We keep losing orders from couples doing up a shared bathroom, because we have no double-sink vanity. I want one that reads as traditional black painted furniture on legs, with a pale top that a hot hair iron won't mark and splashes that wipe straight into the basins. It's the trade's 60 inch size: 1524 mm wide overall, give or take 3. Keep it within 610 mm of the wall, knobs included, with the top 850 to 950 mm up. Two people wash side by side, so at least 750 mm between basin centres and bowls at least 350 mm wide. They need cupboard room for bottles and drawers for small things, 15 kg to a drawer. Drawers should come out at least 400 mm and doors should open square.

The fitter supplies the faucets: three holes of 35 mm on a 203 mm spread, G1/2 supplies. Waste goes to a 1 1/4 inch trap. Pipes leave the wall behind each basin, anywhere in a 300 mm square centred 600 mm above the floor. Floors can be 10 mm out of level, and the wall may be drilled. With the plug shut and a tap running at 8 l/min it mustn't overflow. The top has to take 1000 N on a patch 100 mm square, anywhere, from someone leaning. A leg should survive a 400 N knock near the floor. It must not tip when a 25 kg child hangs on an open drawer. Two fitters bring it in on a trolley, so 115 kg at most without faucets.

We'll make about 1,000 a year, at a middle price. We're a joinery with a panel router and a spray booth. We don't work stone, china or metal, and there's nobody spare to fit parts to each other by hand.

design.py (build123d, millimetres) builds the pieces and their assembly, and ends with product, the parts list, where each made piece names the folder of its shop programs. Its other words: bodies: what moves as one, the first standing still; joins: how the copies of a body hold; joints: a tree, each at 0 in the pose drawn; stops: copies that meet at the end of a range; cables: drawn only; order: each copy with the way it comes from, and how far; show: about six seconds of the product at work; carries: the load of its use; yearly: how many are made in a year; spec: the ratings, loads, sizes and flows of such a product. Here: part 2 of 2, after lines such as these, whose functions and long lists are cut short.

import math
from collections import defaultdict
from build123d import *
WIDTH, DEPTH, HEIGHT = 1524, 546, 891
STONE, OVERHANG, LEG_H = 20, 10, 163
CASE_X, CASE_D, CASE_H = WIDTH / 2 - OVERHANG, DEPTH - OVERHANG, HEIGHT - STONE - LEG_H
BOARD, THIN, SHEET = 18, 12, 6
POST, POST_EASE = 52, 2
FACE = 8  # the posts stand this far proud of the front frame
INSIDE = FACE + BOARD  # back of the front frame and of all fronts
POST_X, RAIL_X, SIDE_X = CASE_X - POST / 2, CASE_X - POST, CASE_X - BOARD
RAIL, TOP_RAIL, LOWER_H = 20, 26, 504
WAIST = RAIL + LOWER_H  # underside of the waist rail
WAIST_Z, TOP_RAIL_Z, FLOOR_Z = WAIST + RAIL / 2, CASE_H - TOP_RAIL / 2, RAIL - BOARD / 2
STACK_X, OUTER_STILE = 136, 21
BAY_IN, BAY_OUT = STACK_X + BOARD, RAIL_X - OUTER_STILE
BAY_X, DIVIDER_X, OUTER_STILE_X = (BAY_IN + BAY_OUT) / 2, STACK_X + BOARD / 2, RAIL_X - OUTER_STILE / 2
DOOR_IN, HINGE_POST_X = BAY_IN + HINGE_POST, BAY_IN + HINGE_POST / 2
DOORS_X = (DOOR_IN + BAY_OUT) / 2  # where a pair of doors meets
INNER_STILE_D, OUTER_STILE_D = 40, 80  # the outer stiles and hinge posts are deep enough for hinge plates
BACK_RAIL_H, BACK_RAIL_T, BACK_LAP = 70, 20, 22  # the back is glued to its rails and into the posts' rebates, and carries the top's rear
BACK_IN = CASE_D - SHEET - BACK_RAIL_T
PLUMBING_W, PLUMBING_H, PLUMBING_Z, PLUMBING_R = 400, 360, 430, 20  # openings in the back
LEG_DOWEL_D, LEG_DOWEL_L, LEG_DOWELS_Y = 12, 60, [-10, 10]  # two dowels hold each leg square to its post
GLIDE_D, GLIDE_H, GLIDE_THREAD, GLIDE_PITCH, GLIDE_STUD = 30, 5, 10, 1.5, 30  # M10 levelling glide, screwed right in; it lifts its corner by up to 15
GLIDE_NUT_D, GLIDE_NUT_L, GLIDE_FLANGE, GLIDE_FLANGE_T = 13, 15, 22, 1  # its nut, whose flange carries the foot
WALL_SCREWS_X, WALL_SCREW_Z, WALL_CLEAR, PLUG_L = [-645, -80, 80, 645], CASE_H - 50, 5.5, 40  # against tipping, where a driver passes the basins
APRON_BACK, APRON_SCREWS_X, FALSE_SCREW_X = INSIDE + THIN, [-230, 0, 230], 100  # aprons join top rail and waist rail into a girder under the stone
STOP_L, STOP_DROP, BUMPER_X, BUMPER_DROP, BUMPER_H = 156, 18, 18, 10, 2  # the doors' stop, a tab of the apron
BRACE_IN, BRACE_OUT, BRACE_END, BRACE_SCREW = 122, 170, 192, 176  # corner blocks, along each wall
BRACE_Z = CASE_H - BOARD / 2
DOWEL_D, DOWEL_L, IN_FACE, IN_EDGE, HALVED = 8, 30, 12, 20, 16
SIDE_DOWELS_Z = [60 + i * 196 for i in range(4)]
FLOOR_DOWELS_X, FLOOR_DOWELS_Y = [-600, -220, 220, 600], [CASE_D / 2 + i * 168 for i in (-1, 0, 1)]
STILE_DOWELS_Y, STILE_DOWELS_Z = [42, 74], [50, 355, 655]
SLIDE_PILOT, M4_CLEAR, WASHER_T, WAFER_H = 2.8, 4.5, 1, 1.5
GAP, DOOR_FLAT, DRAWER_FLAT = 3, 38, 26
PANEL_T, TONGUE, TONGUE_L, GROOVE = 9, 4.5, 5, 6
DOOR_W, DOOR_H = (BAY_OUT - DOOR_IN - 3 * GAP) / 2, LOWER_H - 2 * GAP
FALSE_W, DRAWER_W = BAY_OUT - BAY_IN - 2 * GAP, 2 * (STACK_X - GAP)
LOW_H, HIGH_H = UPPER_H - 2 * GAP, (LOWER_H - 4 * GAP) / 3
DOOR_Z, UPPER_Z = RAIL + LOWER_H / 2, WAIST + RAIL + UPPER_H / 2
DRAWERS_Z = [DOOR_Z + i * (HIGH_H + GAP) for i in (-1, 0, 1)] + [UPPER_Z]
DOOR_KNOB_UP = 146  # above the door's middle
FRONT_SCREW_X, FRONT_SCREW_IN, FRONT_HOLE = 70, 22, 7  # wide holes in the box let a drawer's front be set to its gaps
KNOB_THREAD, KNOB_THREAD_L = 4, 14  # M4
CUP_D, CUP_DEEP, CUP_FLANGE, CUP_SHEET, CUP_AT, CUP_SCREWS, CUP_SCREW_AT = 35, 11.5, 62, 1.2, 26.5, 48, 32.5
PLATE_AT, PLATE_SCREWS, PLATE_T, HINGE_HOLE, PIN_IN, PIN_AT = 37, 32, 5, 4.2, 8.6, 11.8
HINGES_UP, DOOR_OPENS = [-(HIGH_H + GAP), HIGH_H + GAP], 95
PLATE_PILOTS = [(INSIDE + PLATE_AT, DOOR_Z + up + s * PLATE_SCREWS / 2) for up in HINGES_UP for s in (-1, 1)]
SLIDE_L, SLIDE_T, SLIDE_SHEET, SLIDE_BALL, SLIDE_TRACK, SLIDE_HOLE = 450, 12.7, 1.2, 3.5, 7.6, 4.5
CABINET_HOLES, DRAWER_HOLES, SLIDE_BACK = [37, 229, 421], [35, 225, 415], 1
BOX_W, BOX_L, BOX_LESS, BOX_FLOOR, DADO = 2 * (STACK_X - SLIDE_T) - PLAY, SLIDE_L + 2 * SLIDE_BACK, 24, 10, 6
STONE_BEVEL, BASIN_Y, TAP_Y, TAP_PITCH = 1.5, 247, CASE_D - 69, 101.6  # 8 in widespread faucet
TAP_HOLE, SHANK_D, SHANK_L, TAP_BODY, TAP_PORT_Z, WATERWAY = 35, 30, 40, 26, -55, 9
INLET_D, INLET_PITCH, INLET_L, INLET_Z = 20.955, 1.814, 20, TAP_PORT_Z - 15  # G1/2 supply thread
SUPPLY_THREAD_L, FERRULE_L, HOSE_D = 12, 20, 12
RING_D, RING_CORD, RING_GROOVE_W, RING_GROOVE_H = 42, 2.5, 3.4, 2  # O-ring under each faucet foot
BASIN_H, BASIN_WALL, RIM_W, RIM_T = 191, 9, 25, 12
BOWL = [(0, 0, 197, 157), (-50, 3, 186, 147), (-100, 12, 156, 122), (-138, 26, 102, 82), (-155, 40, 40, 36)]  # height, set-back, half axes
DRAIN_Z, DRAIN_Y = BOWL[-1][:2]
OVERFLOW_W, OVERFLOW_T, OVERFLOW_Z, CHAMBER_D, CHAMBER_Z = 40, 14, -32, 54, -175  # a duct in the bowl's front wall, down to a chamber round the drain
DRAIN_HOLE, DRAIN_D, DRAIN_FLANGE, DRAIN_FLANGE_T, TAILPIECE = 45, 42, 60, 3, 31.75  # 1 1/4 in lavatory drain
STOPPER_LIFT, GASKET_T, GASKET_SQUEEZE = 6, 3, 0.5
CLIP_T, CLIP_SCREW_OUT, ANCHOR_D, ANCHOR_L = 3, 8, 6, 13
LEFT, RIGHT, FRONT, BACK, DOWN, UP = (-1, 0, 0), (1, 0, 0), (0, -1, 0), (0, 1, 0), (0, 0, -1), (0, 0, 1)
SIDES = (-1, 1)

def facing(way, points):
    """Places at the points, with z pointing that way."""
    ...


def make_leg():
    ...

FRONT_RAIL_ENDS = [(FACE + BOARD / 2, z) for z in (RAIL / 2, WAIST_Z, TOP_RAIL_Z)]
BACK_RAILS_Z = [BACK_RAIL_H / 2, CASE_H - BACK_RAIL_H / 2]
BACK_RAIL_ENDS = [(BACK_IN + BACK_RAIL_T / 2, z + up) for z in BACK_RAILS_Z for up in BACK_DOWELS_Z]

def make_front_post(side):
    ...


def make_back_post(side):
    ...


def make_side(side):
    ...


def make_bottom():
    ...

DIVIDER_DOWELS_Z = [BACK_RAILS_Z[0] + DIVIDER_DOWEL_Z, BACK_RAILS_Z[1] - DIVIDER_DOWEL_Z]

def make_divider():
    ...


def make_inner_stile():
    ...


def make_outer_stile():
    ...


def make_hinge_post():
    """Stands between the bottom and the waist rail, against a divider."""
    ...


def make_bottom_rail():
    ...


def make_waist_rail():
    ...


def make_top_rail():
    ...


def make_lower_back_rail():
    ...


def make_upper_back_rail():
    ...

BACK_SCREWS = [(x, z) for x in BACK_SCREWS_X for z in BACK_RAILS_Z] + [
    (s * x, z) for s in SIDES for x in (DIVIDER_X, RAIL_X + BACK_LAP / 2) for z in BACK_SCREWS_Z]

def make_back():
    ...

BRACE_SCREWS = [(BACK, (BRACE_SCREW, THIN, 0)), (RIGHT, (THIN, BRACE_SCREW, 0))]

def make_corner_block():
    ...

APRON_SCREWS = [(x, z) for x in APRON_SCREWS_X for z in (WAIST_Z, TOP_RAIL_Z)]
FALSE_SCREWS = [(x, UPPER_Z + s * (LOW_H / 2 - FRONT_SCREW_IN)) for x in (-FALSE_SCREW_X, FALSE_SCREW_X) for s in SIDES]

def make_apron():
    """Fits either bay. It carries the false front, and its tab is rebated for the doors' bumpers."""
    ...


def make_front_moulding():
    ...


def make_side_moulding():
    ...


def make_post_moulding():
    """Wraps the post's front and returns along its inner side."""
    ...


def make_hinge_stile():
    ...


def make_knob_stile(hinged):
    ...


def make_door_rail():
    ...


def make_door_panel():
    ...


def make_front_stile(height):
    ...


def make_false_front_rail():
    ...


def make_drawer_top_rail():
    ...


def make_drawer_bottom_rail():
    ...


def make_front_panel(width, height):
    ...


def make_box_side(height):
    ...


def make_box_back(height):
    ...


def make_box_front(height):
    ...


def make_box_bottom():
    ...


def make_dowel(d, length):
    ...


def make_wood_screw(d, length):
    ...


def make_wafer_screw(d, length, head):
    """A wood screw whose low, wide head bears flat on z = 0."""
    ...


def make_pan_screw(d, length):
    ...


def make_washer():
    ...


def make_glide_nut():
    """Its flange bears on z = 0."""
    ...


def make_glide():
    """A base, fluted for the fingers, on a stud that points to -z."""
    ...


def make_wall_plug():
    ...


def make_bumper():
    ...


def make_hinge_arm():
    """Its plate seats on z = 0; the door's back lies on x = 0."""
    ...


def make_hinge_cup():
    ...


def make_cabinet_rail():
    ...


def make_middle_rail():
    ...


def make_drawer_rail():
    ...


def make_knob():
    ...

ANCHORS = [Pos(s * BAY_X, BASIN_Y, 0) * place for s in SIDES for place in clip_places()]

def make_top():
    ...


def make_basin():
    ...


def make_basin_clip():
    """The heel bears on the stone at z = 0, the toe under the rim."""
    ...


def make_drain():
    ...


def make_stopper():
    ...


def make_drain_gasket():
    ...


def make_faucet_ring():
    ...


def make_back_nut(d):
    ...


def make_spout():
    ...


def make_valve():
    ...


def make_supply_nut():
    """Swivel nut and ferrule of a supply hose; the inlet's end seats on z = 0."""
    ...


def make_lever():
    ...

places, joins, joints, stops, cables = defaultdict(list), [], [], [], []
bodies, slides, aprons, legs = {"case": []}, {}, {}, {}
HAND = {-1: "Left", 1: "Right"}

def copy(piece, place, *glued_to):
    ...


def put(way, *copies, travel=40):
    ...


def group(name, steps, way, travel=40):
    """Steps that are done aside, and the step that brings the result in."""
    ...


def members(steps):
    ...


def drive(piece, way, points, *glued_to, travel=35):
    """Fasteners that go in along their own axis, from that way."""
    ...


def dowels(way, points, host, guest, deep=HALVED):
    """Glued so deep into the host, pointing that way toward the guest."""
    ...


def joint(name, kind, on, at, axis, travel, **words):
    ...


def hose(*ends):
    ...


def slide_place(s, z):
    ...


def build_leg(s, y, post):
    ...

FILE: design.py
def build_case():
    """Glued up bare. Returns the steps, and the pieces that the top lies on."""
    floor = copy("Bottom", Pos(0, 0, FLOOR_Z))
    low_rail, waist, top_rail = [copy(piece, Pos(0, y, z)) for piece, (y, z) in zip(("Bottom rail", "Waist rail", "Top rail"), FRONT_RAIL_ENDS)]
    back_rails = [copy(f"{level} back rail", Pos(0, BACK_IN + BACK_RAIL_T / 2, z)) for level, z in zip(("Lower", "Upper"), BACK_RAILS_Z)]
    back = copy("Back", Pos(0, CASE_D, 0), *back_rails)
    bead = copy("Front moulding", Pos(0, FACE, WAIST_Z), waist)
    joins.extend([[low_rail, floor, "glue"], [back_rails[0], floor, "glue"]])
    middle = [{"put": [floor]}, dowels(FRONT, [(x, INSIDE, FLOOR_Z) for x in FLOOR_DOWELS_X], floor, low_rail, IN_EDGE), put(FRONT, low_rail)]
    ends, trim, bearers = [], [], [top_rail, back_rails[1]]
    for s in SIDES:
        out, x = (s, 0, 0), s * DIVIDER_X
        divider = copy("Divider", Pos(x, 0, 0), floor, back, *back_rails)
        inner = copy("Inner stile", Pos(x, 0, 0), divider, low_rail, waist, top_rail)
        steps = [{"put": [divider]}, dowels(FRONT, [(x, FACE + INNER_STILE_D, z) for z in STILE_DOWELS_Z], divider, inner), put(FRONT, inner)]
        middle += [dowels(UP, [(x, y, RAIL) for y in FLOOR_DOWELS_Y], floor, divider, IN_FACE), *group(f"{HAND[s]} divider", steps, UP)]
        middle += [dowels(BACK, [(x, BACK_IN, z)], divider, rail, IN_EDGE) for z, rail in zip(DIVIDER_DOWELS_Z, back_rails)]
        hinge_post = copy("Hinge post", Pos(s * HINGE_POST_X, 0, 0), divider, inner, low_rail, waist)
        middle += [dowels(UP, [(s * HINGE_POST_X, y, RAIL) for y in STILE_DOWELS_Y], floor, hinge_post, IN_FACE), put(UP, hinge_post)]

        side = copy(f"{HAND[s]} side", Pos(s * (SIDE_X + BOARD / 2), 0, 0), floor)
        front_post = copy(f"{HAND[s]} front post", Pos(s * POST_X, POST / 2, 0), side)
        back_post = copy(f"{HAND[s]} back post", Pos(s * POST_X, CASE_D - POST / 2, 0), side, back)
        outer = copy("Outer stile", Pos(s * OUTER_STILE_X, 0, 0), front_post, low_rail, waist, top_rail)
        middle += [dowels(UP, [(s * OUTER_STILE_X, y, RAIL) for y in STILE_DOWELS_Y], floor, outer, IN_FACE), put(UP, outer)]
        steps = [{"put": [side]}]
        for way, y, post in ((FRONT, POST, front_post), (BACK, CASE_D - POST, back_post)):
            steps += [dowels(way, [(s * (SIDE_X + BOARD / 2), y, z) for z in SIDE_DOWELS_Z], side, post), put(way, post)]
        ends.append(dowels(out, [(s * SIDE_X, y, FLOOR_Z) for y in FLOOR_DOWELS_Y], floor, side, IN_EDGE))
        for rails, spots, post in (((low_rail, waist, top_rail), FRONT_RAIL_ENDS, front_post), (sorted(2 * back_rails), BACK_RAIL_ENDS, back_post)):
            ends += [dowels(out, [(s * RAIL_X, y, z)], rail, post) for rail, (y, z) in zip(rails, spots)]
            joins.extend([rail, post, "glue"] for rail in dict.fromkeys(rails))
        ends += group(f"{HAND[s]} end", steps, out)

        apron = aprons[s] = copy("Apron", Pos(s * BAY_X, INSIDE, 0), waist, top_rail)
        trim += [put(BACK, apron), drive("Wood screw", BACK, [(s * BAY_X + at, APRON_BACK, z) for at, z in APRON_SCREWS])]
        bearers += [side, front_post, back_post, divider, apron]
        for y, wall, turn in ((APRON_BACK, apron, 45 + 45 * s), (BACK_IN, back_rails[1], -135 - 45 * s)):
            place = Location((s * SIDE_X, y, BRACE_Z), (0, 0, turn))
            trim.append(put(UP, copy("Corner block", place, side, wall)))
            for way, point in BRACE_SCREWS:
                head = place * facing(way, [point])[0]
                through_apron = math.isclose(head.position.Y, APRON_BACK + THIN)
                trim.append(drive("Long screw" if through_apron else "Wood screw", tuple(head.z_axis.direction), [head.position]))
        flip = (0, 90 + 90 * s, 0)
        cap = copy("Post moulding", Location((s * POST_X, 0, WAIST_Z), flip), front_post, bead)
        strip = copy("Side moulding", Pos(s * CASE_X, CASE_D / 2, WAIST_Z) * Rot(0, 90 - 90 * s, 0) * Rot(0, 0, 90), side, front_post, back_post, cap)
        trim += [put(FRONT, cap), put(out, strip), *build_leg(s, POST / 2, front_post), *build_leg(s, CASE_D - POST / 2, back_post)]
    middle += [put(FRONT, waist, top_rail), dowels(BACK, [(x, BACK_IN, FLOOR_Z) for x in FLOOR_DOWELS_X], floor, back_rails[0], IN_EDGE), put(BACK, *back_rails)]
    trim += [put(BACK, back), drive("Back screw", BACK, [(x, CASE_D, z) for x, z in BACK_SCREWS])]
    return middle + ends + [put(FRONT, bead)] + trim, bearers


def build_glide(s, y):
    name = f"{HAND[s].lower()} {'front' if y < POST else 'back'} glide"
    foot = facing(DOWN, [(s * POST_X, y, GLIDE_H - LEG_H)])[0]
    nut, glide = copy("Glide nut", foot), copy("Glide", foot * Pos(0, 0, GLIDE_FLANGE_T))
    joins.append([nut, legs[s, y], "press"])
    bodies[name] = [glide]
    joint(name, "screw", "case", foot.position, DOWN, [0, 360 * GLIDE_STUD / GLIDE_PITCH], pitch=GLIDE_PITCH, comes_out=True)
    stops.append({"joint": name, "at": 0, "between": [glide, nut]})
    return [put(DOWN, nut), put(DOWN, glide)]


def build_slide(n, z, s):
    rails = slides[n, s] = [copy(f"Slide {rail} rail", slide_place(s, z)) for rail in ("cabinet", "middle", "drawer")]
    bodies[f"{HAND[s].lower()} slide {n}"] = [rails[1]]
    heads = [(s * (STACK_X - SLIDE_SHEET), INSIDE + SLIDE_BACK + y, z) for y in CABINET_HOLES]
    return [put((-s, 0, 0), *rails[:2]), drive("Cabinet rail screw", (-s, 0, 0), heads)]


def build_frame(x, z, width, height, stiles, rails, panel):
    """Five pieces glued up bare, then sanded and painted; stiles from left to right, rails from bottom to top."""
    at = Pos(x, INSIDE, z) * Location(Plane.XZ)
    left, right = [copy(piece, at * Rot(0, 0, 90 * s) * Pos(0, -width / 2, 0)) for piece, s in zip(stiles, SIDES)]
    lower, upper = [copy(piece, at * Rot(0, 0, turn) * Pos(0, -height / 2, 0), left, right) for piece, turn in zip(rails, (0, 180))]
    inside = copy(panel, at, left, right, lower, upper)
    return [{"put": [inside]}, put(DOWN, lower), put(UP, upper), put(LEFT, left), put(RIGHT, right)]


def build_knob(x, z, seat, behind):
    return [drive("Knob", FRONT, [(x, INSIDE - seat, z)]), drive("Knob washer", BACK, [(x, INSIDE + behind, z)]),
            drive("Knob screw", BACK, [(x, INSIDE + behind + WASHER_T, z)])]


def build_false_front(bay):
    x = bay * BAY_X
    steps = build_frame(x, UPPER_Z, FALSE_W, LOW_H, ["Low front stile"] * 2, ["False front rail"] * 2, "False front panel")
    screws = drive("Wood screw", BACK, [(x + at, APRON_BACK, z) for at, z in FALSE_SCREWS])
    return [*group(f"{HAND[bay]} false front", steps, FRONT), screws, *build_knob(x, UPPER_Z, PANEL_T, THIN)]


def build_door(bay, hinged):
    """hinged: -1 for hinges on the door's left, 1 on its right."""
    name, inward = f"{HAND[bay]} bay {HAND[hinged]} door".lower(), (-hinged, 0, 0)
    wall = bay * DOORS_X + hinged * (BAY_OUT - DOOR_IN) / 2
    knob_stile = f"{HAND[hinged]} door knob stile"
    steps = build_frame(wall - hinged * (GAP + DOOR_W / 2), DOOR_Z, DOOR_W, DOOR_H, [knob_stile, "Hinge stile"][::hinged], ["Door rail"] * 2, "Door panel")
    steps += build_knob(bay * DOORS_X + hinged * (GAP + DOOR_FLAT) / 2, DOOR_Z + DOOR_KNOB_UP, BOARD, 0)
    arms = []
    for up in HINGES_UP:
        place = Location(Plane((wall, INSIDE, DOOR_Z + up), x_dir=BACK, z_dir=inward))
        arm, cup = copy("Hinge arm", place), copy("Hinge cup", place)
        heads = [(wall - hinged * CUP_SCREW_AT, INSIDE + CUP_SHEET, DOOR_Z + up + s * CUP_SCREWS / 2) for s in SIDES]
        steps += [put(BACK, cup, arm), drive("Cup screw", BACK, heads)]
        arms.append(arm)
    bodies[name] = [member for member in members(steps) if member not in arms]
    joint(name, "hinge", "case", (wall - hinged * PIN_AT, INSIDE - PIN_IN, DOOR_Z), (0, 0, hinged), [0, DOOR_OPENS], holds_by=[arm, cup])
    bumper = copy("Bumper", Location((bay * DOORS_X + hinged * BUMPER_X, INSIDE + BUMPER_H, WAIST - BUMPER_DROP), (-90, 0, 0)), aprons[bay])
    stops.append({"joint": name, "at": 0, "between": [f"{knob_stile}-{len(places[knob_stile])}", bumper]})
    return [put(FRONT, bumper), *group(name, steps, FRONT, 100), drive("Hinge screw", inward, [(wall - hinged * PLATE_T, y, z) for y, z in PLATE_PILOTS], travel=200)]


def build_drawer(n, z):
    name, y = f"drawer {n}", INSIDE + BOX_L / 2
    size, height = ("Low", LOW_H) if z == UPPER_Z else ("High", HIGH_H)

    def wall(piece, inward, half, *glued_to):
        plane = Plane(Vector(0, y, z) - Vector(inward) * (half - THIN), x_dir=Vector(UP).cross(Vector(inward)), z_dir=inward)
        return copy(f"{size} box {piece}", Location(plane), *glued_to)

    floor = copy("Box bottom", Pos(0, y, z - (height - BOX_LESS) / 2 + BOX_FLOOR))
    ends = [wall("front", BACK, BOX_L / 2, floor), wall("back", FRONT, BOX_L / 2, floor)]
    steps = [{"put": [floor]}, put(FRONT, ends[0]), put(BACK, ends[1])]
    steps += [put((s, 0, 0), wall("side", (-s, 0, 0), BOX_W / 2, floor, *ends)) for s in SIDES]
    for s in SIDES:  # the glued box is varnished before its rails go on
        heads = [(s * (BOX_W / 2 + SLIDE_SHEET), INSIDE + SLIDE_BACK + at, z) for at in DRAWER_HOLES]
        steps += [put((s, 0, 0), slides[n, s][2]), drive("Drawer rail screw", (s, 0, 0), heads)]
    front = build_frame(0, z, DRAWER_W, height, [f"{size} front stile"] * 2, ["Drawer bottom rail", "Drawer top rail"], f"{size} drawer panel")
    steps += group(f"{name} front", front, FRONT)
    steps.append(drive("Front screw", BACK, [(s * FRONT_SCREW_X, INSIDE + THIN, z + height / 2 - FRONT_SCREW_IN) for s in SIDES]))
    steps += build_knob(0, z, PANEL_T, THIN)
    bodies[name] = members(steps)
    left, right, half = f"left slide {n}", f"right slide {n}", SLIDE_L / 2
    track = {s: (slide_place(s, z) * Pos(0, 0, SLIDE_T / 2)).position for s in SIDES}
    joint(left, "slide", "case", track[-1], FRONT, [0, half], holds_by=slides[n, -1][:2])
    joint(right, "slide", "case", track[1], FRONT, [0, half], holds_by=slides[n, 1][:2], after={left: half})
    joint(name, "slide", left, track[-1], FRONT, [0, half], holds_by=slides[n, -1][1:], after={left: half, right: half})
    return group(name, steps, FRONT, BOX_L + 20)

def build_top(bearers):
    # The fitter supplies faucets, hoses and drains and fits them on site; here faucets and drains go in before the top is bedded
    top, deck, supplies = copy("Stone top", Pos(0, 0, CASE_H), *bearers), CASE_H + STONE, []
    steps = [{"put": [top]}, put(DOWN, *[copy("Basin", Pos(s * BAY_X, BASIN_Y, CASE_H), top) for s in SIDES])]
    steps += [put(DOWN, *[copy("Basin clip", Pos(0, 0, CASE_H) * place) for place in ANCHORS]),
              drive("Clip screw", DOWN, [place.position + (0, 0, CASE_H - RIM_T - CLIP_T) for place in ANCHORS])]
    for bay in SIDES:
        x, hand = bay * BAY_X, HAND[bay].lower()
        outlet = Pos(x, BASIN_Y + DRAIN_Y, CASE_H + DRAIN_Z)
        under = Pos(x, BASIN_Y + DRAIN_Y, CASE_H - BASIN_H - GASKET_T + GASKET_SQUEEZE)
        drain, stopper = copy("Drain", outlet), copy("Stopper", outlet * Pos(0, 0, STOPPER_LIFT))
        bodies[f"{hand} stopper"] = [stopper]
        # The stopper's push latch and its seal are inside the drain, left undrawn
        joint(f"{hand} stopper", "slide", "case", outlet.position, DOWN, [0, STOPPER_LIFT], holds_by=[drain, stopper])
        steps.append(put(UP, copy("Drain gasket", outlet * Pos(0, 0, -DRAIN_FLANGE_T - GASKET_T)), travel=200))
        steps += [put(UP, drain, stopper, travel=200), put(DOWN, copy("Drain gasket", under), travel=160), put(DOWN, copy("Drain nut", under), travel=160)]
        steps.append(drive("Faucet ring", UP, [(x + i * TAP_PITCH, TAP_Y, deck + RING_GROOVE_H / 2) for i in (-1, 0, 1)]))
        steps.append(put(UP, copy("Spout", Pos(x, TAP_Y, deck)), travel=100))
        for s, water in zip(SIDES, ("hot", "cold")):
            place = Location((x + s * TAP_PITCH, TAP_Y, deck), (0, 0, 90 - 90 * s))
            valve, lever = copy("Valve", place), copy("Lever", place)
            bodies[f"{hand} {water}"] = [lever]
            joint(f"{hand} {water}", "hinge", "case", place.position, (0, 0, -s), [0, 90], holds_by=[valve, lever])
            steps.append(put(UP, valve, lever, travel=100))
            ports = [(x + s * at, TAP_Y, deck + TAP_PORT_Z) for at in (TAP_PITCH - TAP_BODY / 2, TAP_BODY / 2)]
            inlet = place.position + (0, 0, INLET_Z - INLET_L)
            supplies.append(copy("Supply nut", Pos(inlet)))
            hose(*[(port, (-s, 0, 0)) for port in ports])
            hose((inlet - (0, 0, FERRULE_L), DOWN), ((inlet.X, CASE_D, PLUMBING_Z), BACK))
        steps.append(put(DOWN, *[copy("Faucet nut", Pos(x + i * TAP_PITCH, TAP_Y, CASE_H)) for i in (-1, 0, 1)], travel=90))
    return [*group("top", steps, UP, 350), put(DOWN, *supplies)]


def build_wall_fixing():
    # The fitter levels the case and drives these through the open doors, with the drawers out; here they go in before the top is bedded
    plugs = drive("Wall plug", BACK, [(x, CASE_D, WALL_SCREW_Z) for x in WALL_SCREWS_X])
    screws = drive("Wall screw", FRONT, [(x, BACK_IN, WALL_SCREW_Z) for x in WALL_SCREWS_X])
    return [plugs, {"put": screws["put"], "path": [[0, -BRACE_END, 0], [0, 0, 100]]}]


def copies(piece, shape):
    return [place * shape for place in places[piece]]


order, bearers = build_case()  # the case is then sanded flush and painted, before any fitting goes on
order += [step for s, y in legs for step in build_glide(s, y)]

order += [step for n, z in enumerate(DRAWERS_Z, 1) for s in SIDES for step in build_slide(n, z, s)]
order += [step for bay in SIDES for step in build_false_front(bay) + build_door(bay, -1) + build_door(bay, 1)]
order += build_wall_fixing()
order += [step for n, z in enumerate(DRAWERS_Z, 1) for step in build_drawer(n, z)]
order += build_top(bearers)

if __name__ == "__main__":
    assembly = Compound(children=[
        *copies("Leg", make_leg()),  # Leg
        *copies("Left front post", make_front_post(-1)),  # Left front post
        *copies("Right front post", make_front_post(1)),  # Right front post
        *copies("Left back post", make_back_post(-1)),  # Left back post
        *copies("Right back post", make_back_post(1)),  # Right back post
        *copies("Left side", make_side(-1)),  # Left side
        *copies("Right side", make_side(1)),  # Right side
        *copies("Bottom", make_bottom()),  # Bottom
        *copies("Divider", make_divider()),  # Divider
        *copies("Inner stile", make_inner_stile()),  # Inner stile
        *copies("Outer stile", make_outer_stile()),  # Outer stile
        *copies("Hinge post", make_hinge_post()),  # Hinge post
        *copies("Bottom rail", make_bottom_rail()),  # Bottom rail
        *copies("Waist rail", make_waist_rail()),  # Waist rail
        *copies("Top rail", make_top_rail()),  # Top rail
        *copies("Lower back rail", make_lower_back_rail()),  # Lower back rail
        *copies("Upper back rail", make_upper_back_rail()),  # Upper back rail
        *copies("Back", make_back()),  # Back
        *copies("Corner block", make_corner_block()),  # Corner block
        *copies("Apron", make_apron()),  # Apron
        *copies("Front moulding", make_front_moulding()),  # Front moulding
        *copies("Side moulding", make_side_moulding()),  # Side moulding
        *copies("Post moulding", make_post_moulding()),  # Post moulding
        *copies("Hinge stile", make_hinge_stile()),  # Hinge stile
        *copies("Left door knob stile", make_knob_stile(-1)),  # Left door knob stile
        *copies("Right door knob stile", make_knob_stile(1)),  # Right door knob stile
        *copies("Door rail", make_door_rail()),  # Door rail
        *copies("Door panel", make_door_panel()),  # Door panel
        *copies("Low front stile", make_front_stile(LOW_H)),  # Low front stile
        *copies("High front stile", make_front_stile(HIGH_H)),  # High front stile
        *copies("False front rail", make_false_front_rail()),  # False front rail
        *copies("False front panel", make_front_panel(FALSE_W, LOW_H)),  # False front panel
        *copies("Drawer top rail", make_drawer_top_rail()),  # Drawer top rail
        *copies("Drawer bottom rail", make_drawer_bottom_rail()),  # Drawer bottom rail
        *copies("Low drawer panel", make_front_panel(DRAWER_W, LOW_H)),  # Low drawer panel
        *copies("High drawer panel", make_front_panel(DRAWER_W, HIGH_H)),  # High drawer panel
        *copies("Knob", make_knob()),  # Knob
        *copies("Low box side", make_box_side(LOW_H)),  # Low box side
        *copies("Low box front", make_box_front(LOW_H)),  # Low box front
        *copies("Low box back", make_box_back(LOW_H)),  # Low box back
        *copies("High box side", make_box_side(HIGH_H)),  # High box side
        *copies("High box front", make_box_front(HIGH_H)),  # High box front
        *copies("High box back", make_box_back(HIGH_H)),  # High box back
        *copies("Box bottom", make_box_bottom()),  # Box bottom
        *copies("Dowel", make_dowel(DOWEL_D, DOWEL_L)),  # Dowel
        *copies("Leg dowel", make_dowel(LEG_DOWEL_D, LEG_DOWEL_L)),  # Leg dowel
        *copies("Wood screw", make_wood_screw(3.5, 25)),  # Wood screw
        *copies("Long screw", make_wood_screw(3.5, 35)),  # Long screw
        *copies("Back screw", make_wood_screw(3.5, 20)),  # Back screw
        *copies("Hinge screw", make_wood_screw(3.5, 16)),  # Hinge screw
        *copies("Cup screw", make_wafer_screw(3.5, 15, 7)),  # Cup screw
        *copies("Cabinet rail screw", make_wafer_screw(4, 16, 8)),  # Cabinet rail screw
        *copies("Drawer rail screw", make_wafer_screw(4, 12, 8)),  # Drawer rail screw
        *copies("Front screw", make_wafer_screw(3.5, 25, 12)),  # Front screw
        *copies("Wall screw", make_wafer_screw(5, 70, 12)),  # Wall screw
        *copies("Wall plug", make_wall_plug()),  # Wall plug
        *copies("Knob screw", make_pan_screw(4, 30)),  # Knob screw
        *copies("Knob washer", make_washer()),  # Knob washer
        *copies("Clip screw", make_pan_screw(6, 25)),  # Clip screw
        *copies("Glide nut", make_glide_nut()),  # Glide nut
        *copies("Glide", make_glide()),  # Glide
        *copies("Bumper", make_bumper()),  # Bumper
        *copies("Hinge arm", make_hinge_arm()),  # Hinge arm
        *copies("Hinge cup", make_hinge_cup()),  # Hinge cup
        *copies("Slide cabinet rail", make_cabinet_rail()),  # Slide cabinet rail
        *copies("Slide middle rail", make_middle_rail()),  # Slide middle rail
        *copies("Slide drawer rail", make_drawer_rail()),  # Slide drawer rail
        *copies("Stone top", make_top()),  # Stone top
        *copies("Basin", make_basin()),  # Basin
        *copies("Basin clip", make_basin_clip()),  # Basin clip
        *copies("Drain", make_drain()),  # Drain
        *copies("Stopper", make_stopper()),  # Stopper
        *copies("Drain gasket", make_drain_gasket()),  # Drain gasket
        *copies("Drain nut", make_back_nut(DRAIN_D)),  # Drain nut
        *copies("Spout", make_spout()),  # Spout
        *copies("Valve", make_valve()),  # Valve
        *copies("Lever", make_lever()),  # Lever
        *copies("Faucet ring", make_faucet_ring()),  # Faucet ring
        *copies("Faucet nut", make_back_nut(SHANK_D)),  # Faucet nut
        *copies("Supply nut", make_supply_nut()),  # Supply nut
    ])

BLACK = "#1d1d1e paint"
BEECH = ["Leg", "Left front post", "Right front post", "Bottom rail", "Waist rail", "Top rail"]
POPLAR = ["Left back post", "Right back post", "Hinge post", "Inner stile", "Outer stile", "Lower back rail", "Upper back rail", "Front moulding", "Side moulding",
          "Post moulding", "Hinge stile", "Left door knob stile", "Right door knob stile", "Door rail", "Low front stile",
          "High front stile", "False front rail", "Drawer top rail", "Drawer bottom rail"]
MDF = ["Door panel", "False front panel", "Low drawer panel", "High drawer panel"]  # a moisture-resistant grade
PLYWOOD = ["Left side", "Right side", "Bottom", "Divider", "Back", "Apron", "Corner block"]  # a water-resistant grade
BOXES = ["Low box side", "Low box front", "Low box back", "High box side", "High box front", "High box back", "Box bottom"]
HINGE = "concealed cup hinge 35 mm, inset, soft-closing, 95 deg"
SLIDE = "ball-bearing drawer slide 45 x 450, full extension, soft-close, 35 kg"
DRAIN = "push pop-up lavatory drain with overflow ports, 1 1/4 in tailpiece"
VALVE = "side valve of an 8 in widespread faucet, quarter-turn ceramic, hot and cold of opposite hand, with lever"


def made(names, material, finish):
    return {name: {"folder": name.lower().replace(" ", "_"), "material": material, "finish": finish} for name in names}


def bought(name, material, finish, grams, *threads):
    return {"bought": name, "material": material, "finish": finish, "grams": grams, "threads": list(threads)}


def thread(male, d, pitch, start, end, x=0, y=0):
    return {"male": male, "d": d, "pitch": pitch, "from": [x, y, start], "to": [x, y, end]}


def wafer_screw(kind, d, length, grams):
    return bought(f"{kind} {d} x {length}, cross recess, zinc steel", "zinc steel", "zinc steel", grams, thread(True, d, -0.45 * d, 0, -length))


product = {
    "name": "Double-sink bathroom vanity, 60 inch",
    "yearly": 1000,
    "pieces": {
        **made(BEECH, "beech", BLACK), **made(POPLAR, "pine", BLACK), **made(MDF, "MDF", BLACK), **made(PLYWOOD, "plywood", BLACK),
        **made(BOXES, "plywood", "maple"),
        "Knob": bought("round cabinet knob 30 x 25, M4, die-cast zinc, polished, nickel over copper", "zinc", "nickel", 32, thread(False, KNOB_THREAD, 0.7, 0, KNOB_THREAD_L)),
        "Wood screw": {"bought": "WOOD 3.5x25"},
        "Long screw": {"bought": "WOOD 3.5x35"},
        "Back screw": {"bought": "WOOD 3.5x20"},
        "Hinge screw": {"bought": "WOOD 3.5x16"},
        "Cup screw": wafer_screw("low pan-head wood screw", 3.5, 15, 1.1),
        "Cabinet rail screw": wafer_screw("low pan-head wood screw", 4, 16, 1.5),
        "Drawer rail screw": wafer_screw("low pan-head wood screw", 4, 12, 1.2),  # the slide's usual 4 x 16 would come through the box's side
        "Front screw": wafer_screw("washer-head wood screw", 3.5, 25, 2.4),
        "Wall screw": wafer_screw("washer-head wood screw", 5, 70, 9),
        "Wall plug": bought("universal nylon wall plug 8 x 40, with collar", "PA6", "grey plastic", 1),  # left out where the screw meets a stud
        "Knob screw": {"bought": "ISO7045 M4x30"},  # with a locking patch on its thread
        "Clip screw": {"bought": "ISO7045 M6x25"},
        "Bumper": {"bought": "FOOT 8x2"},
        "Dowel": bought("wood dowel 8 x 30, beech, fluted", "beech", "beech", 1),
        "Leg dowel": bought("wood dowel 12 x 60, beech, fluted", "beech", "beech", 4.6),
        "Knob washer": bought("large or penny washer ISO7093 M4, 12 x 1, zinc steel", "mild steel", "zinc steel", 0.77),
        "Glide nut": bought("knock-in nut M10 x 15 for wood, knurled barrel 13, flange 22, zinc steel", "zinc steel", "zinc steel", 9,
                            thread(False, GLIDE_THREAD, GLIDE_PITCH, GLIDE_FLANGE_T, GLIDE_FLANGE_T - GLIDE_NUT_L)),
        "Glide": bought("levelling glide M10 x 30, steel stud in a nylon base 30 x 4, 200 kg", "zinc steel", "black plastic", 25, thread(True, GLIDE_THREAD, GLIDE_PITCH, 0, -GLIDE_STUD)),
        "Hinge arm": bought(HINGE, "mild steel", "nickel-plated steel", 48),
        "Hinge cup": bought(HINGE, "mild steel", "nickel-plated steel", 19),
        "Slide cabinet rail": bought(SLIDE, "zinc steel", "zinc steel", 258),
        "Slide middle rail": bought(SLIDE, "zinc steel", "zinc steel", 244),
        "Slide drawer rail": bought(SLIDE, "zinc steel", "zinc steel", 195),
        "Stone top": bought("pale sintered stone vanity top 1524 x 546 x 20, two oval openings, widespread holes, M6 anchors", "ceramic", "#e8e8e6 polished stone", 31600,
                             *[thread(False, ANCHOR_D, 1, 0, ANCHOR_L, place.position.X, place.position.Y) for place in ANCHORS]),
        "Basin": bought("oval undermount basin 394 x 314 x 191 with overflow, vitreous china", "ceramic", "white enamel", 5000),
        "Basin clip": bought("undermount basin clip, for M6", "zinc steel", "zinc steel", 20),
        "Drain": bought(DRAIN, "brass", "chrome", 280, thread(True, DRAIN_D, 1.5, -30, -70)),
        "Stopper": bought(DRAIN, "brass", "chrome", 60),
        "Drain gasket": bought("flat drain gasket 42 x 60 x 3", "rubber EPDM", "black rubber", 5),
        "Drain nut": bought("drain back nut M42x1.5", "brass", "brass", 60, thread(False, DRAIN_D, 1.5, 0, -10)),
        "Spout": bought("arched spout of an 8 in widespread faucet, with tee", "brass", "chrome", 550, thread(True, SHANK_D, 1.5, 0, -SHANK_L)),
        "Valve": bought(VALVE, "brass", "chrome", 260, thread(True, SHANK_D, 1.5, 0, -SHANK_L), thread(True, INLET_D, INLET_PITCH, INLET_Z, INLET_Z - INLET_L)),
        "Lever": bought(VALVE, "zinc", "chrome", 130),
        "Faucet ring": {"bought": "ORING 42x2.5"},
        "Faucet nut": bought("faucet back nut M30x1.5", "brass", "brass", 35, thread(False, SHANK_D, 1.5, 0, -10)),
        "Supply nut": bought("G1/2 swivel nut of a braided supply hose", "brass", "nickel", 25, thread(False, INLET_D, INLET_PITCH, 0, SUPPLY_THREAD_L)),
    },
    "bodies": bodies,
    "joins": joins,
    "joints": joints,
    "stops": stops,
    "cables": cables,
    "order": order,
    "show": [
        {"move": {"left hot": 90, "left cold": 90, "right hot": 90, "right cold": 90}, "seconds": 1},
        {"move": {"left bay left door": 90, "left bay right door": 90, "right bay left door": 90, "right bay right door": 90}, "seconds": 1.5},
        {"move": {f"{part} {n}": SLIDE_L / 2 - 55 * (n - 1) for part in ("left slide", "right slide", "drawer") for n in range(1, 5)}, "seconds": 1.5},
        {"move": {each["name"]: 0 for each in joints}, "seconds": 2},
    ],
    "carries": [{"on": ["Stone top-1"], "newtons": 1000}, *[{"on": [f"Box bottom-{n}"], "newtons": 150} for n in range(1, 5)]],
    "spec": {
        "size": [WIDTH, DEPTH, None], "grams": 103000, "mates": [["Valve-1", "G1/2"]],  # as sold, without faucets, drains and wall fixing
        "flows": [{"of": "waste water", "bar": 0, "bore": 10, "open": {"right stopper": STOPPER_LIFT},  # the overflow, with the stopper down
                   "in": [BAY_X, BASIN_Y - BOWL[0][3], HEIGHT - STONE + OVERFLOW_Z], "out": [BAY_X, BASIN_Y + DRAIN_Y, HEIGHT - STONE + DRAIN_Z - 160]}],
    },
}
